A survey integrator needs a small torpedo-shaped autonomous underwater vehicle. Each one is set up for a single customer's reservoir or harbour, so trim and sensors differ from site to site. Two people launch it from a bank or jetty. It works alone among mooring lines, then surfaces to fix its position by satellite and report it by radio.

It must steer when barely moving, and nothing at its sides may catch a line. If power fails, it must float up. A person in the water must be able to stop all drives from outside without silencing the radio. Charging and data transfer must not need the dry space opened, nor may changing the propulsion unit or the bottom sensor. Work is mostly in fresh water, sometimes in the sea.

It is a middle-priced product: cost matters, but less than getting the vehicle back. The maker is a small machine-building firm with machining, sheet metal, welding, printing and electronics benches. It has the usual subcontractors for casting, moulding, coating, cutting and circuit boards.

| Item | Target or limit |
|---|---|
| Volume | 2 a year |
| Length | 2.3 m at most |
| Width; height over everything | 220 mm; 430 mm at most |
| Mass in air | 42 kg at most |
| Depth and sealing | 50 m, IP68 |
| Endurance | 3 h at 1 m/s, 130 W mean draw |
| Supply | 14.8 V nominal; buyer's charger gives 16.8 V, 5 A |
| Full thrust ahead | 51 N |
| Sideways force at the stern, from rest | 10 N at least |
| Nose up or down without thrust | 20° at least |
| Lifting | two points, 450 N each |
| Satellite antenna above the hull's top | 150 mm at least |
| Buyer's bottom sensor | 66 mm across, 25 mm high, four M3 on a 44 mm circle, clear view down |

## Design

**What the water asks**

Fifty metres of water is 0.49 MPa. On a hull end 190.5 mm across that is 0.49 × 28,500 mm² = 14 kN, pushing each end cap inward. Three hours at 130 W take 390 Wh. At 1 m/s I estimate about 10 N of drag: 4 N on the hull and 6 N on the antenna masts. Thrust of 51 N therefore leaves a reserve for current and turning.

**Decisions**

1. **One dry tube with flooded ends.** The dry hull runs from 460 to 1,670 mm behind the nose. Nose and tail are thin shells that fill with water, so they carry no pressure. The tube is 190.5 mm across with a 6.35 mm wall.
   - A 152 mm tube loses. Within 2.3 m it could be about 1.42 m long and displace 26 L. Hull, battery and equipment would still weigh nearly 30 kg. Even with the few litres that the flooded parts displace, nothing is left for a keel.

2. **Aluminium 6061 for the pressure hull.** Even as a long tube without end support it buckles at 2E/(1−ν²) × (t/D)³ = 155,000 × 0.000041 = 6.4 MPa, 13 times the working pressure.
   - PVC of the same size buckles near 0.3 MPa, before it reaches 50 m.
   - A 3 mm aluminium wall buckles near 0.6 MPa by the same sum, too close to the working pressure. A lighter hull would only need more ballast.

3. **Caps that the water holds shut.** Each cap has two 3.5 mm O-rings in a 178 mm bore, squeezed by 20%. The flange takes the 14 kN on the hull's end. Six M5 screws hold the cap at the surface: the relief valve's 0.3 bar from inside gives 747 N, or 125 N each. The hull is too long for our lathe, so its ends are turned rings, welded on 80 mm behind their seal bores to keep heat away from them.

4. **Steer with the thruster, not with fins.** Fins kept within 220 mm could be about 60 × 100 mm a side. A pair gives 0.5 × 1,000 × 1² × 0.012 × 0.8 = 5 N at 1 m/s, and nothing at rest. A thruster swung 15° gives 51 × sin 15° = 13 N at rest. Its 100 mm duct stays within the hull's width at full swing.

5. **A ball joint with two crossed arms.** The thruster sits on a stainless rod with a 25 mm ball in an acetal seat. Two 5 N m servos work forked arms on beads 72 and 83 mm ahead of the ball. They turn together for yaw and against each other for pitch.
   - *Torque:* each servo gives 5 / 0.0485 = 103 N at its bead. Together that is 103 × cos 43° × 0.155 = 11.7 N m in yaw, and 10.9 N m in pitch. After friction I count on 8 N m at mid-travel and just under 4 N m at the weaker end of pitch.
   - *Need:* at 1.5 m/s the flow on the duct asks about 11 N × 82 mm = 0.9 N m.
   - *Stop:* a 23.7 mm window in the tail frame stops the rod at 17°, before the beads leave their forks. The worst case is the rod's front end held down, where the beads lie nearest the servos and the stalled arms push with about 130 and 138 N. The 12 mm rod then sees (130 × 54 + 138 × 65) / 150 mm³ = 107 MPa, about half its yield.
   - *Propeller torque:* a roller on a pin in the ball runs in a track and keeps the thruster from turning with its propeller.

6. **A flooded motor with direct drive.** A 350 W outrunner turns a 76 mm propeller in a 79 mm throat. There is no shaft seal to leak. An ideal 76 mm disc needs 121 W for 51 N. The motor gives 0.45 N m × 398 rad/s = 179 W.

7. **Tilt by moving the battery.** The 14.8 V, 50 Ah pack weighs 5 kg, or nearly 6 kg with its carriage. Moving it 50 mm shifts the vehicle's centre of gravity by 5.9 × 50 / 38 = 7.8 mm. With that centre about 15 mm below the centre of buoyancy, the hull tilts some 27°. Pumped water would do the same, but adds a pump, pipes and tanks; the battery is aboard anyway.
   - *Drive:* at 27° the carriage pulls 5.9 × 9.81 × sin 27° = 26 N. The stepper and its Tr8 × 2 screw are rated at 50 N, and the screw holds without current.
   - *Guides:* two 10 mm shafts sag less than 0.6 mm, even with the whole load at mid-span.

8. **Ballast that can be changed.** A brass keel of 5.3 kg ties the tray's discs together and leaves the compass alone. Two 0.3 kg weights move along stations 60 mm apart. About 0.6 kg of lift remains in fresh water. Two foam blocks high in the tail lift 0.34 kg each to offset the steering gear.

9. **Masts that cannot flood the hull.** The satellite antenna stands on a boss whose floor is closed, with a hermetic feed-through. The radio mast stands on the flooded nose. Both are acetal, which lets radio waves through and does not corrode.

10. **Cables and stopping.** The thruster's lead runs through the rod's 7 mm bore. Thruster, servos, bottom sensor and radio antenna have underwater plugs, so they come off with the hull shut. Inside, the pack's lead rolls in a loop of 60 mm radius as the carriage moves. A magnetic key in an oval pocket cuts thruster, servos and trim slide; radio and positioning stay on. A socket in the other pocket serves charging and data.

**Making two a year**

No piece repays a mould or a casting die.
- *Turned and milled:* hull rings, caps, bosses, masts and steering joint. Seal bore and mouth are cut in one chucking.
- *Laser-cut, bent where needed:* decks, cradle, sensor bracket, servo plate and tail frame. Inner bend radii equal the sheet thickness.
- *Printed in PA12:* nose, tail, duct and propeller. Their double curves cost nothing extra here; the shells have drains and 3 mm walls, 6 mm round the radio mast.
- *Sawn and drilled:* rails, keel and weights.
- *Bought:* servos, motor, stepper, battery, modules, sockets, antennas, seals, eyes, anodes and fasteners.

**Putting it together**

1. Weld rings, pockets and bosses to the tube; dress, leak-test and paint.
2. Fit the pocket switches, feed-through, aft mast and aft eye.
3. Build the trim slide between its discs, then add keel, rails, decks and boards.
4. Bolt the tray to the rear cap and slide it in until 220 mm remain. Join the hull's plugs outside, then close both caps and draw a vacuum.
5. Fit posts, foam, servo plate and ball seat. Slide each arm on to its bead and bring its servo into the hub.
6. Thread the lead through the rod, lock the thruster on, then wire its plug.
7. Fit nose and tail. Trim in a tank.

**Against the brief**

| Target | Verdict |
|---|---|
| Volume, 2 a year | met: no moulds or dies |
| Length | met: 2,088 mm |
| Width; height | met: 190.5 mm; 386 mm |
| Mass | 38 kg estimated; to be weighed |
| Launch by two people | not shown: with the centre of gravity near the dry hull's middle, the aft eye carries (1,065 − 448) / (1,135 − 448) = 90% of 38 kg, so one person lifts 34 kg; that eye must move aft |
| 50 m, IP68 | hull and caps met on paper (cap plates: 1.24 × 0.49 × (72 / 17)² = 11 MPa); the charging socket and key switch must still be specified for 50 m; sealing to be tested |
| 3 h at 1 m/s | 740 / 130 = 5.7 h on paper; draw at speed to be tested |
| 14.8 V and buyer's charger | met, but with no margin: the charging socket is rated 5 A |
| 51 N thrust | to be tested |
| 10 N sideways | 13 N if full thrust is reached; to be tested |
| 20° tilt | about 27°; to be tested |
| 450 N per lifting point | met for a straight upward pull: eyes rated 140 kg; the aft boss's weld sees 450 / 240 mm² = 2 MPa. A rope between the eyes would pull them aslant and could catch a mooring line, so each eye has a line of its own, led straight up and taken off before a run. The box must hold the two lines, rated 450 N or more, with snap hooks that open over the eye's 8 mm ring, and a hooked pole for recovery; none is in the parts list yet |
| Satellite antenna | met: 180 mm; position fix and radio range afloat to be tested |
| Bottom sensor | met: 70 mm window below it |
| Floats up without power | about 0.6 kg of lift; to be tested |
| Nothing at the sides to catch a line | missed: no fins, but the duct's front lip may catch one. Fixed guard bars must lead lines past the duct, clear of its swing and within the hull's width. At the 17° stop the duct's rear reaches 45 × cos 17° + 132 × sin 17° = 82 mm from the axis, which leaves the bars 13 mm a side; their fixing, stiffness, drag and weight have to be worked out, and the result is to be tested |
| Stop, charging and data from outside | key and socket sit in open pockets on top; the boards behind them are drawn bare, so their circuits must be laid out and the stop tested before release |
| Thruster and sensor changed with the hull shut | met |
| Cost | not costed; parts, bench hours and subcontracts must be priced |

I accept the first two of these weak spots; the others stay open:
- Changing the battery or ballast means drawing the tray.
- Steering torque falls by about half at one end of pitch, and the servos have no brake.
- The tail frame has little reserve with both servos stalled at the stop; the stress in its bent legs must be worked out, and its 2.28 mm sheet thickened if that is too high; this is to be tested.
- Sea water adds about 1 kg of lift. The stations take two more standard weights, 0.6 kg, so the rest needs thicker ones, still to be drawn. How long the two anodes last there has to be worked out.

The model that follows doesn't yet have the guard bars, and its aft eye is still too far forward. Both must be put right before we release the vehicle to you.

design.py (build123d, millimetres) builds the pieces and their assembly, and ends with product, the parts list, where each made piece names the folder of its shop programs. Its other words: bodies: what moves as one, the first standing still; joins: how the copies of a body hold; joints: a tree, each at 0 in the pose drawn; stops: copies that meet at the end of a range; loops: pins that close a linkage; couples: gears, screws, belts and cables; cables: drawn only; order: each copy with the way it comes from, and how far; show: about six seconds of the product at work; along: threaded on before the wire is fixed; in_place: wound, tied or threaded where it sits; yearly: how many are made in a year; spec: the ratings, loads, sizes and flows of such a product; drives: what moves each axis; balances: it walks, flies, swims or balances; unit: two parts of one bought reducer or screw. Part 1 of 4:

FILE: design.py
"""Torpedo-shaped AUV with a vectored, ducted thruster. X runs aft from the nose tip, Y to starboard, Z up."""
from dataclasses import dataclass
from functools import cache
from math import asin, atan, cos, degrees, pi, radians, sin, sqrt, tan

from build123d import *


# ---- Hull
HULL_D = 190.5
HULL_R = HULL_D / 2
HULL_WALL = 6.35
FORE_JOINT, AFT_JOINT = 460, 1670  # ends of the yellow hull
RING_L = 125  # the hull is too long for the lathe, so its ends are turned rings, welded on 80 behind their seal bores and dressed flush
TUBE_X, TUBE_L = FORE_JOINT + RING_L, AFT_JOINT - FORE_JOINT - 2 * RING_L
SEAL_BORE, MOUTH_BORE, MOUTH_L, LEAD_IN = 178, 180, 19, 3  # H8 seal bore behind a wider mouth
SPIGOT_L, SPIGOT_PLAY = 4, 1  # a lip centres each ring without straining an oval tube; it fuses into the weld's root, which is dressed to the land
LAND_BORE, LAND_Z, LAND_RAMP = 174.5, 50, 5  # the land centres the tray's end, and carries it in clear of the seal bore
RING_SCREW_Z, RING_SCREW_ANGLES = 9.5, range(0, 360, 60)
SUNK = 0.25  # countersunk heads lie this far under the skin
WELD_GAP = 0.15  # the seams are bevelled by hand, filled and dressed flush, and so are drawn square
LEDGE_W, POCKET_LEDGE, MAST_LEDGE, EYE_LEDGE = 1.5, 89.9, 83, 92  # pockets and bosses rest on ledges at these heights to be welded
EDGE = 0.5  # lead-in chamfers
EDGE_BREAK = 0.3  # on the milled edges that a hand meets
POCKET_X = (990, 1380)
POCKET_L, POCKET_W, POCKET_WALL = 74, 48, 4
POCKET_RIM, POCKET_DEPTH, POCKET_FLOOR, POCKET_PORT = 91.5, 20, 8, 16
BOND_FLAT, CAP_BOND = 35, (-56, 6)  # bare, dry seats on the aft pocket and the rear cap for the lead that ties the hull to the anode
AFT_MAST_X, AFT_EYE_X, FORE_MAST_X = 1255, 1135, 370
MAST_BOSS_D, MAST_SEAT, MAST_SEAT_D, EYE_BOSS_TOP = 80, 93.5, 35, 95.5
MAST_BOSS_H, EYE_BOSS_D, EYE_BOSS_H = 17, 24, 24
WELL_D, WELL_THREAD_L, WELL_DEPTH, WELL_FLOOR = 42, 20, 23.5, 7.5  # the boss is shut below the mast, so that a broken mast floods nothing

# ---- End caps: z runs outward from the hull's end face
CAP_FLANGE = 25
CAP_PLAY, CAP_SEAL_L, CAP_STEP = 0.3, 43, 18  # the play is before anodising
CAP_ROOM_D, CAP_SKIRT_D, CAP_FLOOR, CAP_FACE = 144, 160, 18, 35
CAP_SPIGOT_D, CAP_RECESS_D, CAP_END = 181.4, 164, 45  # the fairings' seat
CORD, GLAND_DEPTH, GROOVE_W, GROOVE_Z = 3.5, 2.8, 4.8, (-28.5, -36.5)  # radial glands, squeezed 20%
FAIRING_SCREW_Z, FAIRING_SCREW_ANGLES = 39, range(30, 360, 60)
EYE_SEAT_D, EYE_SEAT_DEPTH = 21, 1
VENT_SEAT_D, VENT_SEAT_DEPTH = 21, 5
PRY_R, PRY_L, PRY_W, PRY_DEPTH = 91, 20, 10, 3  # two opposed slots, in which twisted blades lever the cap out
FRONT_PORTS = ((-27, 8), (0, 30), (27, 8), (0, 58))  # log, antenna, depth sensor, relief valve
REAR_PORTS = ((0, -10), (-40, -16), (40, -16))  # thruster, port servo, starboard servo
PORT_HOLE = 10.2  # for M10 bulkhead fittings
FRONT_ANODE, REAR_ANODE, ANODE_D, ANODE_H = (54, -14), (0, -37), 26, 12  # each bears on a masked, bare seat

# ---- Masts: z runs up from the seat
FORE_THREAD, AFT_THREAD, FINE_PITCH, MAST_BORE, RELIEF_W, RELIEF_DEPTH = 20, 24, 1.5, 12, 3, 1.15  # M20 x 1.5 and M24 x 1.5
AFT_MAST_D, AFT_MAST_H, AFT_FOOT_D, AFT_FOOT_H = 36, 167, 33, 4
AFT_STUD_L, TOP_STUD_L, SEAL_NECK = 18, 15, 2
MAST_CORD, GLAND_W, GLAND_H = 2, 2.6, 1.6  # face glands, squeezed 20%
NECK_PLAY, NECK_BORE_L = 0.3, 3.5  # a plain bore takes the stud's neck, so that the shoulder seats first
DOME_D, DOME_H, DOME_RIM = 62, 30, 4
DOME_LAND = 7  # a straight band for the jaws
DOME_BORE_L, DOME_THREAD_L = 23, 18
FORE_SEAT, FORE_MAST_H, FORE_FOOT_D, FORE_FOOT_H, FORE_FLARE_H = 95.5, 165, 44, 15, 23
FORE_ROOT_D, FORE_TIP_D, FORE_TIP_L, FORE_TIP_R = 27, 19, 15, 18
FORE_STUD_L, FORE_SHANK_L = 23, 5
FORE_STEM_H = FORE_MAST_H - FORE_TIP_L  # the tip screws on, so that the stem is drilled from both ends
WHIP_THREAD, WHIP_PITCH, WHIP_THREAD_L, TIP_STUD_L = 10, 1, 13, 11  # M10 x 1 at both ends of the stem
WHIP_L, HELIX_L, WHIP_FLANGE, WHIP_HEX = 160, 80, 3, 5  # the antenna's helix stands in the top of the mast

# ---- Fairings
SKIN, LAP_BORE, BOND_GAP = 3, 182, 0.2
NOSE_L, NOSE_CURVE = FORE_JOINT - CAP_FLANGE, 400
NOSE_SEAM, NOSE_LAP, NOSE_LAP_R = 190, 14, 75.5  # three prints, bonded and faired
DIAGONAL = 45  # a half shell stands corner to corner in the printer
NOSE_PAD_Z, NOSE_PAD_W, NOSE_PAD_L = 85, 40, 44  # seat of the mast's nut
DOUBLER_X, DOUBLER_WALL = 330, 6  # from here aft the upper shell bears a knock on the mast
RIDGE_Z = 68  # each ridge is a spindle about a line at this height: (x, radius)
NOSE_RIDGE = ((205, 14), (240, 24), (290, 30), (340, 32), (390, 31), (NOSE_L, 27.5))
TAIL_X = AFT_JOINT + CAP_FLANGE
TAIL_RIDGE = ((TAIL_X, 27.5), (1740, 31), (1790, 29), (1830, 21), (1852, 11), (1862, 3))
TAIL_CURVE_X, TAIL_END_X = AFT_JOINT + CAP_END, 1950
TAIL_FLOAT = 1  # a gap and slots take up the scatter of shell and frame in length
SLOT_X, SLOT_L, SLOT_W, SLOT_ANGLES = 1905, 60, 7, range(45, 360, 90)  # flooding slots
SLIT_X, SLIT_L, SLIT_W, SLIT_ANGLES = 1895, 70, 2.5, (68, 112)  # narrow vents above them
VENT_X, VENT_D, VENT_SINK, VENT_ANGLES = 1790, 6, 10, (40, 140)  # a countersunk vent on each shoulder
DRAIN_D, NOSE_DRAINS, TAIL_DRAINS = 8, (110, 220, 300), (1735, 1790)  # underneath
AIR_HOLE_D, NOSE_AIR_X, TAIL_AIR_X = 3, 320, 1750  # let the air out of the ridges

# ---- Doppler log
LOG_D, LOG_H, LOG_TOP, LOG_SCREW_R, LOG_WINDOW = 66, 25, -57, 22, 70
BRACKET_T, BRACKET_W, BRACKET_L, BRACKET_TOP, BRACKET_SCREWS = 2.66, 66, 88, -16, ((-22, -28), (22, -28))
LOG_REACH = FORE_JOINT - CAP_FACE - FORE_MAST_X

# ---- Steering: z runs aft from the pivot
PIVOT_X, SWING, STOP_SWING, MOUTH_SWING = 1956, 15, 17, 22.5  # cones about the axis: for work, at the stop, and kept clear
TIP_BALL_R, TIP_CONE_END = 24, 2
BALL_D, BALL_PLAY = 25, 0.1
SEAT_FRONT, TIP_SPIGOT_D, PLUG_D, PLUG_PLAY = -16, 52, 32, 0.1
KEY_L, KEY_PLAY, KEY_RELIEF_D, PLUG_HEAD_D = 5.5, 0.05, 4, 31.4  # the plug's key lies in the tip's track, and keeps both halves of that track in line
SEAT_SCREW_R, SEAT_SCREW_ANGLES = 20.5, (90, 210, 330)
TIP_SCREW_Z, TIP_SCREW_SEAT, TIP_SCREW_ANGLES = -12, 29, (60, 120, 240, 300)
ROD_FRONT, ROD_TILLER_D, ROD_SHANK_D, ROD_BORE = -96, 10, 14, 7
ROD_END, RUN_PLAY = 40, 0.06
ROD_ROOT_D, ROD_TAPER = 12, (-62, -56)  # the tiller's root bears both servos stalled against the stop
PIN_D, PIN_L, PIN_ROOT = 4, 10, 7  # ISO 2338 torque pin
ROLLER_D, ROLLER_L, ROLLER_ROOT, TRACK_W, TRACK_L, TRACK_R = 6, 4.5, 12.7, 6.1, 9.5, 17  # the track outlasts the stop
BEAD_D, BEAD_L, BEAD_Z = 15.9, 10.4, {"port": -72, "starboard": -83}
SERVO_R, SERVO_SPREAD = 48.5, 43  # the servos stand either side of the keel line, so that their slots cross nearly square
SERVO_ANGLE = {"port": 270 - SERVO_SPREAD, "starboard": 270 + SERVO_SPREAD}
ARM_T, ARM_W, ARM_L, ARM_ROOT_D, HUB_D, SLOT_ROOT = 8, 26, 78.5, 15, 11, 20
FORK_GAP, FORK_BORE, FORK_BORE_ROOT = 14.2, 16, 18  # the prongs' flanks are a reamed bore, which the bead fits and rolls in
PRONG_TAPER, PRONG_W = 36, 19.6
HUB_L = BEAD_Z["port"] - BEAD_Z["starboard"] + ARM_T
HUB_FRONT = BEAD_Z["starboard"] - ARM_T / 2
SPLINE_D, SPLINE_ROOT, SPLINE_TEETH, SPLINE_L, SPLINE_PLAY = 5.9, 5.3, 25, 3.8, 0.02  # 25T servo spline
SERVO_L, SERVO_W, SERVO_H, SERVO_END, SERVO_LID = 46, 23, 42, 11.5, 7  # a machined, oil-filled pressure case
SERVO_NOSE, SERVO_NOSE_D, SERVO_LEAD = 20, 18, -22  # its seal cartridge, and where its lead leaves
SERVO_EARS, SERVO_EAR_T, SERVO_HOLES = 60, 5.5, (53, 10)
SERVO_MID = SERVO_END - SERVO_L / 2
PLATE_T, PLATE_D, PLATE_HOLE, NOSE_PLAY = 3.04, 139, 70, 0.3
PLATE_Z = HUB_FRONT - SERVO_NOSE + PLATE_T
POST_D, POST_STUD, POST_STUD_L, TAIL_POST_R, LEG_ANGLES = 12.7, 6, 7.5, 60.5, (30, 150, 270)
TAIL_POST_L = PIVOT_X + PLATE_Z - PLATE_T - AFT_JOINT - CAP_FACE
SPIDER_T, LEG_W, LEG_ROOT_R, LEG_R, LEG_SLOPE, FOOT_R = 2.28, 14, 26, 50, 30, 66
SPIDER_HUB_D, SPIDER_LOBE_D = 45, 11
STOP_WINDOW = round(2 * (SPIDER_T - SEAT_FRONT) * tan(radians(STOP_SWING)) + ROD_ROOT_D / cos(radians(STOP_SWING)), 1)
FOAM_R, FOAM_BASE, FOAM_T, FOAM_CORNER = 79, 12, 50, 5

# ---- Thruster: z runs aft from the pivot
NECK_D, NECK_CUP_R, NECK_RIM = 42, 24.8, 1
SET_SCREW_Z, SET_SCREW_ANGLES, DIMPLE_D, DIMPLE_DEPTH = 28.5, (270, 0), 4.2, 1.3  # two screws key the neck to the rod
DUCT_FRONT, DUCT_L, DUCT_D, DUCT_EXIT_D, DUCT_SEAM = 32, 100, 100, 90, 0.6
DUCT_THROAT_D, DUCT_MOUTH_D, DUCT_SCREW_Y, DUCT_SCREW_Z, DUCT_SCREW_SEAT = 79, 90, 44.2, (58, 84), 3.5
DUCT_WELL_D, DUCT_WELL_H = 4.8, 13  # each screw's well opens sideways from this height, before its outer wall runs out to a feather
STAY_T, STAY_CHORD, HUB_PLATE_T, HUB_HOLE = 3.5, 15, 18, 9  # the hub plate pushes on the rod's end
WAY_W, WAY_H, WAY_Z, WAY_R = 9, 8, 48, 15  # the motor's cores lie in a way between the hub's halves, from the side of its base to the rod's bore
CORE_D, CORE_PITCH, OUTLET_R, OUTLET_Z, OUTLET_H = 2.5, 2.7, 12, 6, 6  # they leave the base by a window in its side
MOTOR_Z, MOTOR_D, MOTOR_BASE_L, MOTOR_HOLES, MOTOR_SCREW_SEAT = ROD_END + HUB_PLATE_T, 36, 12, 19, 33  # M3 at 19 mm spacing
STATOR_D, STATOR_Z, STATOR_L, TUBE_D, TUBE_END = 28, 17, 16, 11, 37  # 2816 outrunner
SHAFT_D, SLEEVE_D, SLEEVE_L, BELL_D, BELL_Z, BELL_END = 5, 7, 8, 35.6, 13.5, 43
PROP_D, PROP_PITCH, PROP_HUB_D, PROP_BLADES, PROP_Z, PROP_END, PROP_WEB = 76, 94, 40, 3, MOTOR_Z + 32, MOTOR_Z + 68, 4
BLADE = ((13, 24, 4.5), (20, 27, 3.8), (27, 30, 3), (33, 29, 2.4), (39, 22, 1.8))  # radius, chord, thickness
BLADE_EDGE = 1

# ---- Tray
DISC_D, DISC_T, DISC_FLAT, CHANNEL_W, CHANNEL_Z, RELIEF_D, DISC_CORNER = 173.5, 12.7, 58, 58, 45, 7, 5  # they pass the lands, the pockets and their leads
DISC_CHAMFER = 2  # lifts the bay discs from the tube's floor on to a land
TRAY_FRONT, TRAY_REAR, BAY_FRONT, BAY_L = 512, 1620, 702, 449
BAY_REAR, TRAY_L = BAY_FRONT + BAY_L, TRAY_REAR - TRAY_FRONT
DISC_X = (TRAY_FRONT + DISC_T / 2, BAY_FRONT - DISC_T / 2, BAY_REAR + DISC_T / 2, TRAY_REAR - DISC_T / 2)
END_WINDOW_D, BAY_WINDOWS = 76, ((57, 37, 28), (38, -38, 30))  # cable ways: y, z, diameter
RAIL, RAIL_Y, RAIL_Z, NOTCH_PLAY = 12.7, 74.5, -20, 0.2
KEEL_W, KEEL_T, KEEL_TOP, KEEL_SCREW_Y = 44.45, 12.7, -69, 15  # leaves about 0.6 kg of lift in fresh water
WEIGHT_L, WEIGHT_T, WEIGHT_X, WEIGHT_PITCH = 85, 9.525, (1250, 1430), 60
WEIGHT_ROWS = ((570, 2), (1220, 6))  # first hole and number of holes, to move or add weights
TRAY_POST_R, TRAY_POST_ANGLES = 60, range(45, 360, 90)
TRAY_POST_L = AFT_JOINT + CAP_FLOOR - TRAY_REAR
DECK_T, DECK_W, DECK_CORNER, DECK_INSET = 3.04, 161, 4, 12
FORE_DECK, AFT_DECK = (530, 684), (1172, 1600)  # from x to x
DECK_SLOTS, DECK_SLOT = (650, 1215), (80, 22)
DECK_Z = RAIL_Z + RAIL / 2
DECK_TOP = DECK_Z + DECK_T

# ---- Trim slide
TRIM, TRIM_STOP = 50, 52
GUIDE_D, GUIDE_Y, GUIDE_Z, GUIDE_SEAT, LEAD_Z, LEAD = 10, 70, 8, 8, 24, 2
BUSH_D, BUSH_L, BUSH_FLANGE_D, BUSH_FLANGE_T = 12, 15, 18, 1
KEEPER_Y = GUIDE_Y - 10.7  # a screw's head laps over each bush's flange
PACK_L, PACK_W, PACK_H, PACK_ROUND, PACK_PLAY = 300, 110, 70, 5, 1
HANDLE_SPAN, HANDLE_H = 70, 22  # the pack's webbing handle
BOX_X, BOX_Y, BOX_L, BOX_W, BOX_H = 60, -40, 50, 28, 12  # the pack's terminal box, which holds its fuse
FUSE_Y, FUSE_L, FUSE_W, FUSE_H, FUSE_GRIP, FUSE_PINCH = -34, 12, 9.4, 16, 9, 0.05  # low cartridge fuse
PACK_LEAD_D, BOOT_Y, BOOT_D, BOOT_L = 8, -50, 11, 14  # its lead leaves through a moulded boot
LOOP_R, LOOP_X = 60, -25  # the lead rolls in a flat loop of 7.5 diameters' radius over the pack, between a fence and a shelf
FENCE_X, FENCE_TOP, FENCE_ROUND = (-85, 15), 22, 5  # on the cradle's port wall
SHELF_X, SHELF_L, SHELF_Y, SHELF_Z, SHELF_T, SHELF_WALL, SHELF_TOP = 845, 165, 58, 14, 2.5, 77.5, 25  # between the carriage blocks' sweeps
SHELF_FOOT, SHELF_LIP, SHELF_PAD_L, SHELF_SCREW_X = 11, 3, 14, (20, 145)  # it stands on the starboard rail and reaches round the guide shaft
INSERT_D, INSERT_L = 5, 8  # its M4 heat-set inserts
CRADLE_T, CRADLE_FLOOR, CRADLE_RIM, CRADLE_SCREW_Z = 2.28, -59, -16, (-25, -44)
BLOCK_T, BLOCK_TOP, BLOCK_BOSS_R, BLOCK_ROUND = 15.875, 39, 10.5, 5
CRADLE_W, CRADLE_L = PACK_W + PACK_PLAY, PACK_L + PACK_PLAY + 2 * BLOCK_T
CARRIAGE_X = BAY_FRONT + BAY_L / 2
STRAP_W, STRAP_T, STRAP_X = 20, 1.5, (-110, 110)
BUFFER_D, BUFFER_T = 19, 6
LIMIT_Z, LIMIT_D, LIMIT_L, LIMIT_PROUD = -32, 8, 30, 1.5  # set by its thread to trip 1 before the stop

# ---- Trim stepper, NEMA 17 with a Tr8 x 2 screw
STEPPER_S = 42.3  # side of the square flange
STEPPER_L = 40  # body length behind the flange's face
STEPPER_P = 31  # pitch of the four screw holes
STEPPER_HOLE = 3  # tapped screw hole's thread
STEPPER_DEEP = 4.5  # depth of the screw hole
STEPPER_PILOT = 22  # centring boss's diameter
STEPPER_PH = 2  # centring boss's height
STEPPER_D = 8  # screw's outer diameter
STEPPER_SL = 136  # screw's length from the flange's face, cut so that the pack lifts out at the forward stop
STEPPER_FRONT = 8  # front end cap's thickness
STEPPER_REAR = 9  # rear end cap's thickness
STEPPER_CH = 4.5  # chamfer of the four corners
STEPPER_NUT = 22  # nut flange's diameter
STEPPER_NT = 3.5  # nut flange's thickness
STEPPER_NB = 10.2  # nut barrel's diameter
STEPPER_NL = 15  # nut's whole length
STEPPER_NP = 16  # circle of the nut's four screw holes
STEPPER_NH = 3.5  # nut's screw hole

# ---- Standoffs
BRASS_M = 3  # both threads, major diameter
BRASS_PITCH = 0.5  # thread pitch
BRASS_L = 8  # length of the hexagon, the height that it gives
BRASS_STUD = 6  # stud length
BRASS_AF = 5.5  # width across flats
BRASS_DEPTH = 6  # female thread depth

# ---- Electronics: x, y of the middle, length, width
BOARD_T, BOARD_INSET, BOARD_CORNER, BOARD_HOLE = 1.6, 4, 3, 3.2
BOARDS = {"controller": (1400, -36, 124, 66), "power": (1400, 36, 110, 66), "computer": (1275, -38, 90, 60),
          "receiver": (1265, 42, 50, 40), "modem": (590, 40, 60, 40)}
UNITS = {"attitude": (570, -30, 46, 36, 20), "contactor": (1525, 38, 46, 44, 38), "converter": (1525, -38, 62, 36, 18),
         "fuse": (1525, -2, 32, 14, 20)}  # with height
UNIT_EAR, UNIT_EAR_T = 5, 3
ESC_Z, ESC_L, ESC_W, ESC_H = 30, 50, 30, 16
PROBE_W, PROBE_H, PROBE_Z, PROBE_HOLES, PROBE_PLUG = 28, 40, -63, ((-9, 8), (9, 8)), (0, 14)  # it lies within the disc's chamfer, which meets the land first
SOCKET_ROW = 27
CONTROLLER_SOCKETS = {"fore limit": (-47, -SOCKET_ROW), "aft limit": (-34, -SOCKET_ROW), "fore leak": (-22, -SOCKET_ROW), "depth": (-9, -SOCKET_ROW),
                      "log": (7, -SOCKET_ROW), "computer": (23, -SOCKET_ROW), "stepper": (42, -SOCKET_ROW),
                      "supply": (-47, SOCKET_ROW), "key": (-33, SOCKET_ROW), "coil": (-19, SOCKET_ROW), "esc": (-3, SOCKET_ROW),
                      "port servo": (14, SOCKET_ROW), "starboard servo": (28, SOCKET_ROW), "aft leak": (42, SOCKET_ROW)}
POWER_SOCKETS = {"battery": (-41, 13), "drives": (41, 13), "thermistor": (-47, -1), "charger": (-38, -SOCKET_ROW), "switch": (-24, -SOCKET_ROW),
                 "controller": (-10, -SOCKET_ROW), "computer": (38, -SOCKET_ROW)}
BOARD_Z = DECK_TOP + BRASS_L

# ---- Bought fittings
FITTING_D, FITTING_HEX, FITTING_H, FITTING_CORD, LONG_STUD, SHORT_STUD = 10, 17, 6, 2, 25, 9
COAX_D, COAX_HEX, COAX_H, COAX_CORD, COAX_TOP = 8, 14, 4, 1.5, 12  # the feed-through under the aft mast
SMA_D, SMA_PITCH, SMA_HEX, SMA_GRIP, SMA_L, SNAP_D, SNAP_L, SNAP_GRIP = 6.35, 0.706, 8, 4.5, 11, 3.5, 9, 4  # SMA (1/4-36) and MMCX plugs of the aft mast's lead
JUMPER_D, JUMPER_R, JUMPER_TURNS, ANTENNA_STEM = 1.13, 4.5, 8, 6  # that lead stands 100 out of the mast to be plugged in, and then coils in its bore
TERMINAL_D, TERMINAL_T, TERMINAL_BARREL, TERMINAL_L, BOND_LEAD_D = 5.7, 0.75, 3.6, 9, 2  # M3 ring terminal
SOCKET_D, HEAVY_SOCKET_D, SOCKET_H, PLUG_SLEEVE, WET_PLUG_L, HEAVY_PLUG_L = 12, 14, 16, 9.5, 30, 40  # underwater connectors
LEAD_PLUG_D, LEAD_PLUG_L, LEAD_PLUG_GRIP = 8, 30, 8  # slim enough to pass a fitting's port and nut
BOW_PLUG_X, STERN_PLUG_X, STERN_PLUG_Y, STERN_PLUG_Z = 490, 1475, range(-21, 25, 9), 50
BIGHT_X, BIGHT_PITCH = 1636, 3.5  # the hull's leads turn here and run forward to their plugs; this loop rolls out as the stern is drawn

# ---- Cable clips
ROOF_CLIP_X, ROOF_ANGLE, ROOF_R, ROOF_CLIP_BORE, ROOF_CLIP_T, ROOF_CLIP_L = (1100, 1210, 1335, 1470, 1525), 123, 81.5, 10, 1.5, 16
CLIP_Y, CLIP_W, CLIP_T, CLIP_BEND, CLIP_HOLE, CLIP_REACH, CLIP_END = 62, 10, 1.2, 1, 4.4, 12, 17  # P-clip for the pack's lead
LANE_Y, LANE_Z, LEAD_POST_W = 67, 37, 14  # posts on the port rail carry the bow's six leads past the trim slide, above it and outboard of the pack
LANE_PLACES = {"fore limit": (-5.1, 1.3), "fore leak": (-3.9, 3.9), "depth": (-1.2, 4.8), "log": (2.2, 3.9),
               "modem": (-2.1, 1.8), "attitude": (4.7, 1.5)}  # y, z of each lead from the middle of a post's saddle
TIE_BUNDLE, TIE_W, TIE_T, TIE_PLAY = 13, 3.6, 1.2, 1  # a cable tie round saddle and leads, and its room in the post
TIE_HEAD_L, TIE_HEAD_W, TIE_HEAD_H = 6.4, 6.2, 4.6

# ---- Lifting eyes
EYE_RING_D, EYE_BORE, EYE_TURN = 36, 20, 55  # each takes a line of its own, which comes off before a run

COARSE = {3: 0.5, 4: 0.7, 5: 0.8, 6: 1, 8: 1.25, 10: 1.5}
CLEARANCE = {3: 3.4, 4: 4.5, 5: 5.5}
KEY = {3: 2.5, 4: 3, 5: 4}
SMALL_KEY = {3: 2, 4: 2.5, 5: 3}
BASE = (Align.CENTER, Align.CENTER, Align.MIN)
HANG = (Align.CENTER, Align.CENTER, Align.MAX)


# ======== Places

def upright(x, y=0, z=0):
    """A place in the vehicle, z counted from its axis."""
    return Pos(x, y, HULL_R + z)


def aftward(x, y=0, z=0):
    """The piece's z points aft, its y up."""
    return Location(Plane((x, y, HULL_R + z), x_dir=(0, 1, 0), z_dir=(1, 0, 0)))


def forward(x, y=0, z=0):
    """The piece's z points ahead, its y up."""
    return Location(Plane((x, y, HULL_R + z), x_dir=(0, -1, 0), z_dir=(-1, 0, 0)))


def facing(at, way):
    return Location(Plane(at, z_dir=way))


def polar(r, angle):
    return r * cos(radians(angle)), r * sin(radians(angle))


def radial(r, angle, z):
    """On a round piece, with z pointing away from its axis."""
    return facing((*polar(r, angle), z), (*polar(1, angle), 0))


def corners(length, width):
    return [(i * length / 2, j * width / 2) for i in (-1, 1) for j in (-1, 1)]


FLIP = Rot(180, 0, 0)


# ======== Features

@dataclass
class Drilled:
    """A drilled hole. The z of its place points out of it; depth is at full diameter."""
    place: Location
    d: float
    depth: float
    tap: float = 0
    thread: float = 0
    pitch: float = 0
    sink: float = 0
    reamed: bool = False


def tapped(place, size, thread, pitch=None):
    pitch = pitch or COARSE[size]
    return Drilled(place, round(size - pitch + 0.01, 1), thread + 2 * pitch, size, thread, pitch)


def tapped_through(place, size, wall, pitch=None):
    return tapped(place, size, wall + 2.5 * (pitch or COARSE[size]), pitch)


def countersunk(place, size, depth):
    return Drilled(place, CLEARANCE[size], depth, sink=round(2.24 * size + 2 * SUNK, 1))


def half_section(points):
    """The outline (radius, z) of a round piece. A third number reaches that point by an arc, clockwise if positive."""
    with BuildSketch(Plane.XZ) as sketch:
        with BuildLine():
            for a, b in zip(points, [*points[1:], points[0]]):
                RadiusArc(a[:2], b[:2], b[2]) if len(b) > 2 else Line(a[:2], b[:2])
        make_face()
    return sketch.sketch


def drill(holes):
    """Cuts holes, with their threads, countersinks and drill points, from the piece being built."""
    for hole in holes:
        r, outline = hole.d / 2, [(0, 0)]
        if hole.sink:
            outline += [(hole.sink / 2, 0), (r, r - hole.sink / 2)]
        elif hole.tap:
            outline += [(hole.tap / 2, 0), (hole.tap / 2, -hole.thread), (r, -hole.thread)]
        else:
            outline += [(r, 0)]
        outline += [(r, -hole.depth), (0, -hole.depth - 0.6 * r)]
        revolve(hole.place * half_section(outline), Axis(Plane(hole.place).origin, Plane(hole.place).z_dir), mode=Mode.SUBTRACT)


def bent_section(middle, thickness):
    """The section of a strip along this middle line, bent at an inner radius of one thickness."""
    with BuildSketch() as sketch:
        with BuildLine():
            FilletPolyline(*middle, radius=1.5 * thickness)
        trace(line_width=thickness)
    return sketch.sketch


def stud(size, shoulder, length, neck=0, relief=RELIEF_W, depth=RELIEF_DEPTH):
    """The outline of a threaded stud from its shoulder to its end; a negative length points down."""
    r, way = size / 2, 1 if length > 0 else -1
    start = [(r, shoulder), (r, shoulder + way * neck)] if neck else []
    return [*start, (r - depth, shoulder + way * neck), (r - depth, shoulder + way * (neck + relief)), (r, shoulder + way * (neck + relief)),
            (r, shoulder + length - way * depth), (r - depth, shoulder + length)]


def gland(size, face, way):
    """The mouth of a mast's thread, from its face inward: the O-ring's gland, then the bore for the stud's neck."""
    outer, neck = size / 2 + GLAND_W, (size + NECK_PLAY) / 2
    return [(outer, face), (outer, face + way * GLAND_H), (neck, face + way * GLAND_H), (neck, face + way * NECK_BORE_L)]


# ======== Hull

OPENINGS = [(POCKET_X[0], POCKET_L, POCKET_W, POCKET_LEDGE), (AFT_EYE_X, EYE_BOSS_D, EYE_BOSS_D, EYE_LEDGE),
            (AFT_MAST_X, MAST_BOSS_D, MAST_BOSS_D, MAST_LEDGE), (POCKET_X[1], POCKET_L, POCKET_W, POCKET_LEDGE)]


def opening(x, length, width, inset=0):
    """An opening in the top of the tube, seen from above."""
    more = 2 * (WELD_GAP - inset)
    with BuildSketch() as sketch:
        with Locations((x - TUBE_X, 0)):
            SlotOverall(length + more, width + more) if length > width else Circle((width + more) / 2)
    return sketch.sketch


def make_hull_tube():
    with BuildPart() as tube:
        with BuildSketch(Plane.YZ):
            Circle(HULL_R)
            Circle(HULL_R - HULL_WALL, mode=Mode.SUBTRACT)
        extrude(amount=TUBE_L)
        for *shape, ledge in OPENINGS:
            extrude(Pos(0, 0, ledge) * opening(*shape), amount=HULL_R, mode=Mode.SUBTRACT)
            extrude(opening(*shape, LEDGE_W), amount=HULL_R, mode=Mode.SUBTRACT)
        mouths = tube.faces().sort_by(SortBy.AREA)[-1].inner_wires()  # the pockets lie below the skin, and leave these edges open
        chamfer([edge for mouth in mouths for edge in mouth.edges() if min(abs(TUBE_X + edge.center().X - x) for x in POCKET_X) < POCKET_L], EDGE_BREAK)
    return tube.part


SPIGOT_R, RING_END = HULL_R - HULL_WALL - SPIGOT_PLAY / 2, RING_L + SPIGOT_L
RING_OUTSIDE = [(HULL_R - EDGE, 0), (HULL_R, EDGE), (HULL_R, RING_L)]
RING_SPIGOT = [(SPIGOT_R - 0.3, RING_END), (SPIGOT_R, RING_END - 0.3), (SPIGOT_R, RING_L), (HULL_R, RING_L)]
RING_INSIDE = [(MOUTH_BORE / 2 + EDGE, 0), (MOUTH_BORE / 2, EDGE), (MOUTH_BORE / 2, MOUTH_L), (SEAL_BORE / 2, MOUTH_L + LEAD_IN),
               (SEAL_BORE / 2, LAND_Z - LAND_RAMP), (LAND_BORE / 2, LAND_Z)]
RING_LAND = [(LAND_BORE / 2 + EDGE, RING_END), (LAND_BORE / 2, RING_END - 3 * EDGE)]
RING_HOLES = [countersunk(radial(HULL_R, a, RING_SCREW_Z), 5, HULL_WALL + 1) for a in RING_SCREW_ANGLES]


def make_seal_ring():
    with BuildPart() as ring:
        revolve(half_section([*RING_OUTSIDE, *RING_SPIGOT[-2::-1], *RING_LAND, *RING_INSIDE[::-1]]))
        drill(RING_HOLES)
    return ring.part


POCKET_RIM_T = POCKET_RIM - POCKET_LEDGE
SOCKET_HOLES = [tapped_through(Pos(0, 0, -POCKET_DEPTH), FITTING_D, POCKET_FLOOR)]  # one socket, with a finger's room at each end
SWITCH_HOLES = [tapped_through(Pos(x, 0, -POCKET_DEPTH), FITTING_D, POCKET_FLOOR) for x in (-POCKET_PORT, POCKET_PORT)]
BOND_HOLES = [tapped(facing((end * BOND_FLAT, 0, -POCKET_DEPTH - POCKET_FLOOR / 2), (end, 0, 0)), 3, 6.5) for end in (-1, 1)]  # it is welded in either way round


def pocket_outline(inset=0):
    with BuildSketch() as sketch:
        SlotOverall(POCKET_L - 2 * inset, POCKET_W - 2 * inset)
    return sketch.sketch


def make_oval_pocket(holes, bond_holes=()):
    with BuildPart() as pocket:
        extrude(pocket_outline(), amount=-POCKET_RIM_T)
        extrude(pocket_outline(LEDGE_W), amount=-POCKET_DEPTH - POCKET_FLOOR)
        extrude(pocket_outline(POCKET_WALL), amount=-POCKET_DEPTH, mode=Mode.SUBTRACT)
        for hole in bond_holes:
            with Locations(Plane(hole.place.position, x_dir=(0, 1, 0), z_dir=Plane(hole.place).z_dir)):
                Box(POCKET_W, POCKET_FLOOR, POCKET_WALL, align=BASE, mode=Mode.SUBTRACT)
        drill([*holes, *bond_holes])
    return pocket.part


def make_socket_pocket():
    return make_oval_pocket(SOCKET_HOLES)


def make_pocket():
    return make_oval_pocket(SWITCH_HOLES, BOND_HOLES)


MAST_BOSS_TOP, MAST_BOSS_STEP, WELL_END, MAST_CORE_D = HULL_R - MAST_SEAT + EDGE, MAST_LEDGE - MAST_SEAT, -WELL_DEPTH - WELL_FLOOR, AFT_THREAD - FINE_PITCH
MAST_BOSS_UNDERSIDE = [(WELL_D / 2 - EDGE, WELL_END), (WELL_D / 2, WELL_END + EDGE), (WELL_D / 2, -MAST_BOSS_H), (MAST_BOSS_D / 2 - LEDGE_W - EDGE, -MAST_BOSS_H),
                       (MAST_BOSS_D / 2 - LEDGE_W, EDGE - MAST_BOSS_H), (MAST_BOSS_D / 2 - LEDGE_W, MAST_BOSS_STEP), (MAST_BOSS_D / 2, MAST_BOSS_STEP)]
MAST_BOSS_GLAND = [(MAST_SEAT_D / 2, MAST_BOSS_TOP), (MAST_SEAT_D / 2, 0), *gland(AFT_THREAD, 0, -1)]
COAX_HOLE = tapped_through(Pos(0, 0, -WELL_DEPTH), COAX_D, WELL_FLOOR, 1)


def make_mast_boss():
    """Its crown lies flush with the hull; z = 0 is the mast's seat."""
    well = [(AFT_THREAD / 2, -NECK_BORE_L), (AFT_THREAD / 2, -WELL_THREAD_L), (MAST_CORE_D / 2, -WELL_THREAD_L), (MAST_CORE_D / 2, -WELL_DEPTH), (0, -WELL_DEPTH)]
    with BuildPart() as boss:
        revolve(half_section([(0, WELL_END), *MAST_BOSS_UNDERSIDE, (MAST_BOSS_D / 2, MAST_BOSS_TOP), *MAST_BOSS_GLAND, *well]))
        with Locations((0, 0, -MAST_SEAT)):
            Cylinder(HULL_R, HULL_D, rotation=(0, 90, 0), mode=Mode.INTERSECT)
        drill([COAX_HOLE])
    return boss.part


EYE_BOSS_STEP = EYE_LEDGE - EYE_BOSS_TOP
EYE_BOSS_OUTSIDE = [(EYE_BOSS_D / 2 - LEDGE_W - EDGE, -EYE_BOSS_H), (EYE_BOSS_D / 2 - LEDGE_W, EDGE - EYE_BOSS_H), (EYE_BOSS_D / 2 - LEDGE_W, EYE_BOSS_STEP),
                    (EYE_BOSS_D / 2, EYE_BOSS_STEP), (EYE_BOSS_D / 2, 0)]
EYE_THREAD_L = 15
EYE_BOSS_HOLE = tapped(Pos(), 8, EYE_THREAD_L)


def make_eye_boss():
    with BuildPart() as boss:
        revolve(half_section([(0, -EYE_BOSS_H), *EYE_BOSS_OUTSIDE, (0, 0)]))
        drill([EYE_BOSS_HOLE])
    return boss.part


# ======== End caps

CAP_SEAL_R, CAP_MOUTH_R, GROOVE_R = (SEAL_BORE - CAP_PLAY) / 2, (MOUTH_BORE - CAP_PLAY) / 2, SEAL_BORE / 2 - GLAND_DEPTH
CAP_HULL_SIDE = [(CAP_SEAL_R - 1, -CAP_SEAL_L), (CAP_SEAL_R, 2 - CAP_SEAL_L), (CAP_SEAL_R, -CAP_STEP), (CAP_MOUTH_R, 1 - CAP_STEP),
                 (CAP_MOUTH_R, 0), (HULL_R - EDGE, 0), (HULL_R, EDGE), (HULL_R, CAP_FLANGE - EDGE)]
CAP_WET_SIDE = [(CAP_SPIGOT_D / 2 - 1, CAP_END), (CAP_SPIGOT_D / 2, CAP_END - 1), (CAP_SPIGOT_D / 2, CAP_FLANGE), (HULL_R - EDGE, CAP_FLANGE)]
CAP_ROOM = [(CAP_SKIRT_D / 2, -CAP_SEAL_L), (CAP_SKIRT_D / 2, -CAP_STEP - 6), (CAP_ROOM_D / 2, 2 - CAP_STEP), (CAP_ROOM_D / 2, CAP_FLOOR)]
CAP_RECESS = [(CAP_RECESS_D / 2, CAP_END), (CAP_RECESS_D / 2, CAP_FACE)]
CAP_PLATE = CAP_FACE - CAP_FLOOR
CAP_RIM_HOLES = [*[tapped(radial(CAP_MOUTH_R, a, -RING_SCREW_Z), 5, 12.2) for a in RING_SCREW_ANGLES],
                 *[tapped_through(radial(CAP_SPIGOT_D / 2, a, FAIRING_SCREW_Z), 4, (CAP_SPIGOT_D - CAP_RECESS_D) / 2) for a in FAIRING_SCREW_ANGLES]]
EYE_SEAT = radial(HULL_R - EYE_SEAT_DEPTH, 90, CAP_FLANGE / 2)
VENT_SEAT = radial(HULL_R - VENT_SEAT_DEPTH, 90, CAP_FLANGE / 2)
EYE_HOLE = tapped(EYE_SEAT, 8, EYE_THREAD_L)
VENT_HOLE = tapped_through(VENT_SEAT, 10, HULL_R - VENT_SEAT_DEPTH - CAP_ROOM_D / 2, 1)  # port for a DIN 908 M10 x 1 plug
FRONT_WET_HOLES = [*[Drilled(Pos(*at, CAP_FACE), PORT_HOLE, CAP_PLATE + 1) for at in FRONT_PORTS],
                   *[tapped(Pos(*at, CAP_FACE), 5, 9.3) for at in (*BRACKET_SCREWS, FRONT_ANODE)]]
REAR_WET_HOLES = [*[Drilled(Pos(*at, CAP_FACE), PORT_HOLE, CAP_PLATE + 1) for at in REAR_PORTS],
                  *[tapped(Pos(*polar(TAIL_POST_R, a), CAP_FACE), POST_STUD, POST_STUD_L + 1.5) for a in LEG_ANGLES],
                  tapped(Pos(*REAR_ANODE, CAP_FACE), 5, 9.3)]
ESC_SCREWS = [(side * (ESC_L / 2 + UNIT_EAR), ESC_Z) for side in (-1, 1)]
REAR_DRY_HOLES = [*[tapped(Pos(*polar(TRAY_POST_R, a), CAP_FLOOR) * FLIP, POST_STUD, POST_STUD_L + 1.5) for a in TRAY_POST_ANGLES],
                  *[tapped(Pos(*at, CAP_FLOOR) * FLIP, 3, 6.5) for at in (*ESC_SCREWS, CAP_BOND)]]


def pry_slots():
    with BuildSketch() as sketch:
        with PolarLocations(PRY_R + PRY_W / 2, 2):
            SlotOverall(PRY_L, PRY_W, rotation=90)
    return sketch.sketch


def make_cap(holes, seat, seat_d):
    with BuildPart() as cap:
        revolve(half_section([*CAP_HULL_SIDE, *CAP_WET_SIDE[::-1], *CAP_RECESS, (0, CAP_FACE), (0, CAP_FLOOR), *CAP_ROOM[::-1]]))
        with BuildSketch(Plane.XZ):
            with Locations(*[(GROOVE_R, z) for z in GROOVE_Z]):
                Rectangle(2 * GLAND_DEPTH, GROOVE_W, align=(Align.MIN, Align.CENTER))
        revolve(mode=Mode.SUBTRACT)
        with Locations(seat):
            Cylinder(seat_d / 2, seat_d, align=BASE, mode=Mode.SUBTRACT)
        extrude(pry_slots(), amount=PRY_DEPTH, mode=Mode.SUBTRACT)
        drill(CAP_RIM_HOLES + holes)
    return cap.part


def make_front_cap():
    return make_cap([EYE_HOLE, *FRONT_WET_HOLES], EYE_SEAT, EYE_SEAT_D)


def make_rear_cap():
    with BuildPart() as cap:
        add(make_cap([VENT_HOLE, *REAR_WET_HOLES, *REAR_DRY_HOLES], VENT_SEAT, VENT_SEAT_D))
        chamfer(cap.edges().sort_by_distance((0, HULL_R, VENT_SEAT.position.Z + VENT_SEAT_D / 2))[0], EDGE_BREAK)  # the mouth of the plug's seat
    return cap.part


# ======== Masts

AFT_MAST_FOOT = [(AFT_MAST_D / 2, AFT_FOOT_H + 1), (AFT_MAST_D / 2 - 1, AFT_FOOT_H), (AFT_FOOT_D / 2, AFT_FOOT_H), (AFT_FOOT_D / 2, 0),
                 *stud(AFT_THREAD, 0, -AFT_STUD_L, SEAL_NECK)]
AFT_MAST_HEAD = [(AFT_MAST_D / 2, AFT_MAST_H), *stud(AFT_THREAD, AFT_MAST_H, TOP_STUD_L, SEAL_NECK)]


def make_aft_mast():
    with BuildPart() as mast:
        revolve(half_section([*AFT_MAST_FOOT[::-1], *AFT_MAST_HEAD, (MAST_BORE / 2, AFT_MAST_H + TOP_STUD_L), (MAST_BORE / 2, -AFT_STUD_L)]))
    return mast.part


DOME_R = ((DOME_D / 2) ** 2 + (DOME_H - DOME_LAND) ** 2) / (2 * (DOME_H - DOME_LAND))
DOME_SKIRT = [(DOME_D / 2 - DOME_RIM, 0), (DOME_D / 2, DOME_RIM, -DOME_RIM), (DOME_D / 2, DOME_LAND)]
DOME_CROWN = [(DOME_D / 2, DOME_LAND), (0, DOME_H, -DOME_R)]
DOME_GLAND = gland(AFT_THREAD, 0, 1)


def make_mast_cap():
    room = [(0, DOME_BORE_L), (MAST_CORE_D / 2, DOME_BORE_L), (MAST_CORE_D / 2, DOME_THREAD_L), (AFT_THREAD / 2, DOME_THREAD_L), (AFT_THREAD / 2, NECK_BORE_L)]
    with BuildPart() as cap:
        revolve(half_section([*DOME_SKIRT, DOME_CROWN[1], *room, *DOME_GLAND[::-1]]))
    return cap.part


FORE_MAST_FOOT = [(FORE_FOOT_D / 2, FORE_FOOT_H), (FORE_FOOT_D / 2, 1), (FORE_FOOT_D / 2 - 1, 0), *stud(FORE_THREAD, 0, -FORE_STUD_L, FORE_SHANK_L)]
FORE_MAST_STEM = [(FORE_TIP_D / 2, FORE_STEM_H), (FORE_ROOT_D / 2, FORE_FLARE_H), (FORE_FOOT_D / 2, FORE_FOOT_H)]
FORE_MAST_GLAND, WHIP_BORE = gland(WHIP_THREAD, FORE_STEM_H, -1), WHIP_THREAD - WHIP_PITCH


def make_forward_mast():
    low, high, r = WHIP_THREAD_L - FORE_STUD_L, FORE_STEM_H - WHIP_THREAD_L, WHIP_THREAD / 2
    bore = [(r, -FORE_STUD_L), (r, low), (WHIP_BORE / 2, low), (WHIP_BORE / 2, high), (r, high), (r, FORE_STEM_H - NECK_BORE_L)]
    with BuildPart() as mast:
        revolve(half_section([*FORE_MAST_STEM, *FORE_MAST_FOOT[1:], *bore, *FORE_MAST_GLAND[::-1]]))
    return mast.part


TIP_RELIEF = 2
MAST_TIP_POINT = [(0, FORE_TIP_L), (FORE_TIP_D / 2, 0, FORE_TIP_R)]
MAST_TIP_STUD = [(FORE_TIP_D / 2, 0), *stud(WHIP_THREAD, 0, -TIP_STUD_L, SEAL_NECK, TIP_RELIEF, 0.75)]


def make_mast_tip():
    with BuildPart() as tip:
        revolve(half_section([*MAST_TIP_POINT, *MAST_TIP_STUD[1:], (0, -TIP_STUD_L)]))
    return tip.part


# ======== Fairings: z is the vehicle's x, y points up

def ridge_section(rows, wall=0):
    with BuildSketch(Plane.XZ) as sketch:
        with BuildLine():
            points = [(r - wall, x) for x, r in rows]
            Spline(*points)
            Polyline(points[-1], (0, rows[-1][0]), (0, rows[0][0]), points[0])
        make_face()
    return Pos(0, RIDGE_Z) * sketch.sketch


RIDGE_AXIS = Axis((0, RIDGE_Z, 0), (0, 0, 1))


def nose_r(x):
    return HULL_R * sqrt(1 - (1 - min(x / NOSE_CURVE, 1)) ** 2)


def nose_section(start, end, wall=0):
    """The solid nose between two stations; with a wall, the room in it, under a tip twice as thick."""
    with BuildSketch(Plane.XZ) as sketch:
        with Locations((0, NOSE_CURVE)):
            Ellipse(HULL_R - wall, NOSE_CURVE - 2 * wall)
            Rectangle(HULL_D - 2 * wall, NOSE_L, align=(Align.CENTER, Align.MIN))
        with Locations((0, start)):
            Rectangle(HULL_D, end - start, align=(Align.MIN, Align.MIN), mode=Mode.INTERSECT)
    return sketch.sketch


def on_side(side, angles):
    return [a for a in angles if side * sin(radians(a)) > 0]


def on_diagonal(half):
    with BuildPart() as turned:
        add(half, rotation=(0, 0, DIAGONAL))
    return turned.part


def fairing_screw_holes(z, angles):
    """Cuts countersunk M4 holes from the fairing being built."""
    places = [radial(HULL_R, a, z) for a in angles]
    holes = [countersunk(place, 4, 6) for place in places]
    drill(holes)
    with Locations(*places):
        Cylinder(holes[0].sink / 2, 2 * SKIN, align=BASE, mode=Mode.SUBTRACT)


def make_nose_cone():
    with BuildPart() as room:
        revolve(nose_section(0, NOSE_SEAM, SKIN))
        Cylinder(NOSE_LAP_R, NOSE_L, align=BASE, mode=Mode.INTERSECT)
    with BuildPart() as cone:
        revolve(nose_section(0, NOSE_SEAM))
        add(room.part, mode=Mode.SUBTRACT)
        with Locations(*[radial(nose_r(x), 270, x) for x in NOSE_DRAINS if x < NOSE_SEAM]):
            Cylinder(DRAIN_D / 2, 6 * SKIN, mode=Mode.SUBTRACT)
    return cone.part

def make_nose_half(side):
    """side: 1 for the upper half, -1 for the lower."""
    lap, spigot, seat, ramp = NOSE_SEAM - NOSE_LAP, NOSE_LAP_R - BOND_GAP, FORE_JOINT - CAP_END - 1, HULL_R - NOSE_PAD_Z
    with BuildPart() as half:
        revolve(nose_section(NOSE_SEAM, NOSE_L))
        revolve(half_section([(0, lap), (spigot - 1, lap), (spigot, lap + 1), (spigot, NOSE_SEAM), (0, NOSE_SEAM)]))
        if side > 0:
            revolve(ridge_section(NOSE_RIDGE), RIDGE_AXIS)
            with Locations(radial(FORE_SEAT, 90, FORE_MAST_X)):
                Cylinder(FORE_FOOT_D / 2 + 1, 2 * SKIN, align=HANG)
                Cylinder(FORE_FOOT_D / 2 + 1, FORE_FOOT_H, align=BASE, mode=Mode.SUBTRACT)
        revolve(nose_section(NOSE_SEAM + SKIN, DOUBLER_X, SKIN), mode=Mode.SUBTRACT)
        revolve(nose_section(DOUBLER_X, seat, DOUBLER_WALL if side > 0 else SKIN), mode=Mode.SUBTRACT)
        Cylinder(spigot - SKIN, seat, align=BASE, mode=Mode.SUBTRACT)
        with Locations((0, 0, seat)):
            Cylinder(LAP_BORE / 2, CAP_END, align=BASE, mode=Mode.SUBTRACT)
        split(bisect_by=Plane.ZX, keep=Keep.TOP if side > 0 else Keep.BOTTOM)
        fairing_screw_holes(FORE_JOINT - FAIRING_SCREW_Z, on_side(side, FAIRING_SCREW_ANGLES))
        if side > 0:
            with BuildSketch(Plane.YZ):  # pad under the mast
                a, b = FORE_MAST_X - NOSE_PAD_L / 2, FORE_MAST_X + NOSE_PAD_L / 2
                Polygon((NOSE_PAD_Z, a), (HULL_R - SKIN + 0.5, a - ramp), (HULL_R - SKIN + 0.5, b + ramp), (NOSE_PAD_Z, b), align=None)
            extrude(amount=NOSE_PAD_W / 2, both=True)
        holes = {1: [(FORE_MAST_X, FORE_THREAD + 2 * BOND_GAP), (NOSE_AIR_X, AIR_HOLE_D)],
                 -1: [(FORE_MAST_X, LOG_WINDOW), *[(x, DRAIN_D) for x in NOSE_DRAINS if x > NOSE_SEAM]]}
        for x, d in holes[side]:
            with Locations(radial(nose_r(x), 90 * side, x)):
                Cylinder(d / 2, 3 * ramp, mode=Mode.SUBTRACT)
    return on_diagonal(half.part)


def make_upper_nose_half():
    return make_nose_half(1)


def make_lower_nose_half():
    return make_nose_half(-1)


TIP_CONE_R = sqrt(TIP_BALL_R ** 2 - TIP_CONE_END ** 2)
TAIL_ARC = ((PIVOT_X + TIP_CONE_END - TAIL_CURVE_X) ** 2 + (HULL_R - TIP_CONE_R) ** 2) / (2 * (HULL_R - TIP_CONE_R))


def tail_r(x, wall=0):
    return HULL_R - TAIL_ARC + sqrt((TAIL_ARC - wall) ** 2 - (x - TAIL_CURVE_X) ** 2)


def make_tail_half(side):
    """side: 1 for the upper half, -1 for the lower."""
    spigot, lap, start, end = TIP_SPIGOT_D / 2 + BOND_GAP, PIVOT_X + SEAT_FRONT, TAIL_CURVE_X + 5, TAIL_END_X - TAIL_FLOAT
    with BuildPart() as half:
        revolve(half_section([(0, TAIL_X), (HULL_R, TAIL_X), (HULL_R, TAIL_CURVE_X), (tail_r(end), end, -TAIL_ARC), (0, end)]))
        if side > 0:
            revolve(ridge_section(TAIL_RIDGE), RIDGE_AXIS)
        revolve(half_section([(0, TAIL_X), (LAP_BORE / 2, TAIL_X), (LAP_BORE / 2, TAIL_CURVE_X + 1), (tail_r(start, SKIN), start),
                              (tail_r(lap - 3, SKIN), lap - 3, SKIN - TAIL_ARC), (spigot, lap + 2), (spigot, TAIL_END_X), (0, TAIL_END_X)]), mode=Mode.SUBTRACT)
        split(bisect_by=Plane.ZX, keep=Keep.TOP if side > 0 else Keep.BOTTOM)
        fairing_screw_holes(AFT_JOINT + FAIRING_SCREW_Z, on_side(side, FAIRING_SCREW_ANGLES))
        for angle in on_side(side, TIP_SCREW_ANGLES):
            for width, way in ((CLEARANCE[3], -1), (6, 1)):
                with BuildSketch(Plane((*polar(TIP_SCREW_SEAT, angle), PIVOT_X + TIP_SCREW_Z), x_dir=(0, 0, 1), z_dir=(*polar(1, angle), 0))):
                    SlotCenterToCenter(2 * TAIL_FLOAT, width)
                extrude(amount=way * 3 * SKIN, mode=Mode.SUBTRACT)
        for x, length, width, angles in ((SLOT_X, SLOT_L, SLOT_W, SLOT_ANGLES), (SLIT_X, SLIT_L, SLIT_W, SLIT_ANGLES)):
            for angle in on_side(side, angles):
                with BuildSketch(Plane((0, 0, x), x_dir=(0, 0, 1), z_dir=(*polar(1, angle), 0))):
                    SlotOverall(length, width)
                extrude(amount=HULL_R, mode=Mode.SUBTRACT)
        slope = tan(asin((VENT_X - TAIL_CURVE_X) / TAIL_ARC))
        drill([Drilled(facing((*polar(tail_r(VENT_X) + 0.1, a), VENT_X), (*polar(1, a), slope)), VENT_D, 2 * SKIN, sink=VENT_SINK) for a in on_side(side, VENT_ANGLES)])
        with Locations(*[radial(tail_r(x), 90 * side, x) for x in ([TAIL_AIR_X] if side > 0 else TAIL_DRAINS)]):
            Cylinder((AIR_HOLE_D if side > 0 else DRAIN_D) / 2, 8 * SKIN, mode=Mode.SUBTRACT)
    return on_diagonal(half.part)


def make_upper_tail_half():
    return make_tail_half(1)


def make_lower_tail_half():
    return make_tail_half(-1)


LOG_SCREWS = [polar(LOG_SCREW_R, a) for a in range(45, 360, 90)]
BRACKET_MIDDLE = [(BRACKET_TOP, BRACKET_T / 2), (LOG_TOP + BRACKET_T / 2, BRACKET_T / 2), (LOG_TOP + BRACKET_T / 2, BRACKET_L)]


def make_log_bracket():
    with BuildPart() as bracket:
        extrude(Plane.YZ * bent_section(BRACKET_MIDDLE, BRACKET_T), amount=BRACKET_W / 2, both=True)
        with Locations(*BRACKET_SCREWS):
            Hole(CLEARANCE[5] / 2, BRACKET_T)
        with Locations(*[facing((x, LOG_TOP, LOG_REACH + z), (0, 1, 0)) for x, z in LOG_SCREWS]):
            Hole(CLEARANCE[3] / 2, BRACKET_T)
    return bracket.part


# ======== Steering

def post_outline(length):
    """A round post with a stud below z = 0."""
    return [(POST_D / 2 - EDGE, length), (POST_D / 2, length - EDGE), (POST_D / 2, 0), *stud(POST_STUD, 0, -POST_STUD_L, relief=1.5, depth=0.7)]


def post_holes(length):
    """The tapped end, and a cross hole for a tommy bar."""
    return [tapped(Pos(0, 0, length), 4, 12), Drilled(radial(POST_D / 2, 0, length - 25), 4, POST_D + 1)]


def make_post(length):
    with BuildPart() as post:
        revolve(half_section([(0, length), *post_outline(length), (0, -POST_STUD_L)]))
        drill(post_holes(length))
    return post.part


def make_tail_post():
    return make_post(TAIL_POST_L)


def make_tray_post():
    return make_post(TRAY_POST_L)


SERVO_PLACE = {side: Rot(0, 0, angle) * Pos(SERVO_R, 0) * Rot(0, 0, 90 if side == "port" else -90) for side, angle in SERVO_ANGLE.items()}
SERVO_SCREWS = [place * Pos(SERVO_MID + x, y) for place in SERVO_PLACE.values() for x, y in corners(*SERVO_HOLES)]


def servo_plate_outline():
    with BuildSketch() as sketch:
        Circle(PLATE_D / 2)
        Circle(PLATE_HOLE / 2, mode=Mode.SUBTRACT)
        with Locations(*SERVO_PLACE.values()):
            Circle((SERVO_NOSE_D + NOSE_PLAY) / 2, mode=Mode.SUBTRACT)
        with Locations(*SERVO_SCREWS):
            Circle(CLEARANCE[3] / 2, mode=Mode.SUBTRACT)
        with Locations(*[polar(TAIL_POST_R, a) for a in LEG_ANGLES]):
            Circle(CLEARANCE[4] / 2, mode=Mode.SUBTRACT)
    return sketch.sketch


def make_servo_plate():
    with BuildPart() as plate:
        extrude(servo_plate_outline(), amount=PLATE_T)
    return plate.part


SPIDER_FOOT_Z = PLATE_Z - SEAT_FRONT + SPIDER_T / 2
SPIDER_LEG = [(SPIDER_HUB_D / 2 - 3, -SPIDER_T / 2), (LEG_ROOT_R, -SPIDER_T / 2), (LEG_R, -SPIDER_T / 2 - (LEG_R - LEG_ROOT_R) / tan(radians(LEG_SLOPE))),
              (LEG_R, SPIDER_FOOT_Z), (FOOT_R, SPIDER_FOOT_Z)]


def spider_hub():
    with BuildSketch() as sketch:
        Circle(SPIDER_HUB_D / 2)
        with Locations(*[polar(SEAT_SCREW_R, a) for a in SEAT_SCREW_ANGLES]):
            Circle(SPIDER_LOBE_D / 2)
            Circle(CLEARANCE[3] / 2, mode=Mode.SUBTRACT)
        Circle(STOP_WINDOW / 2, mode=Mode.SUBTRACT)  # the rod's hard stop, which keeps the beads in their forks
    return sketch.sketch


def make_tail_spider():
    with BuildPart() as spider:
        extrude(spider_hub(), amount=-SPIDER_T)
        for angle in LEG_ANGLES:
            extrude(Plane.XZ.rotated((0, 0, angle)) * bent_section(SPIDER_LEG, SPIDER_T), amount=LEG_W / 2, both=True)
        with Locations(*[(*polar(TAIL_POST_R, a), SPIDER_FOOT_Z) for a in LEG_ANGLES]):
            Hole(CLEARANCE[4] / 2, SPIDER_T)
    return spider.part


SEAT_R = (BALL_D + BALL_PLAY) / 2


def mouth(radius, rod_d):
    """Where the cone that the rod sweeps cuts a sphere about the pivot: (radius, z)."""
    return polar(radius, 90 - MOUTH_SWING - degrees(asin(rod_d / 2 / radius)))


TIP_LAP_Z = TAIL_END_X - PIVOT_X
TIP_SPIGOT = [(TIP_SPIGOT_D / 2 - EDGE, SEAT_FRONT), (TIP_SPIGOT_D / 2, SEAT_FRONT + EDGE), (TIP_SPIGOT_D / 2, TIP_LAP_Z), (tail_r(TAIL_END_X), TIP_LAP_Z)]
TIP_OUTSIDE = [TIP_SPIGOT[-1], (TIP_CONE_R, TIP_CONE_END), (*mouth(TIP_BALL_R, ROD_SHANK_D), -TIP_BALL_R)]
TIP_MOUTH = [mouth(TIP_BALL_R, ROD_SHANK_D), mouth(SEAT_R, ROD_SHANK_D)]
TIP_SEAT = [(PLUG_D / 2 + EDGE, SEAT_FRONT), (PLUG_D / 2, SEAT_FRONT + EDGE), (PLUG_D / 2, 0), (SEAT_R, 0), (*TIP_MOUTH[1], -SEAT_R)]
TIP_FACE_HOLES = [tapped(Pos(*polar(SEAT_SCREW_R, a), SEAT_FRONT) * FLIP, 3, 9) for a in SEAT_SCREW_ANGLES]
TIP_RIM_HOLES = [tapped_through(radial(TIP_SPIGOT_D / 2, a, TIP_SCREW_Z), 3, (TIP_SPIGOT_D - PLUG_D) / 2) for a in TIP_SCREW_ANGLES]


def track_outline(width=TRACK_W):
    """The roller's track below the ball, seen along the axis."""
    with BuildSketch() as sketch:
        with Locations((0, -TRACK_R / 2)):
            SlotCenterToCenter(TRACK_R, width, rotation=90)
    return sketch.sketch
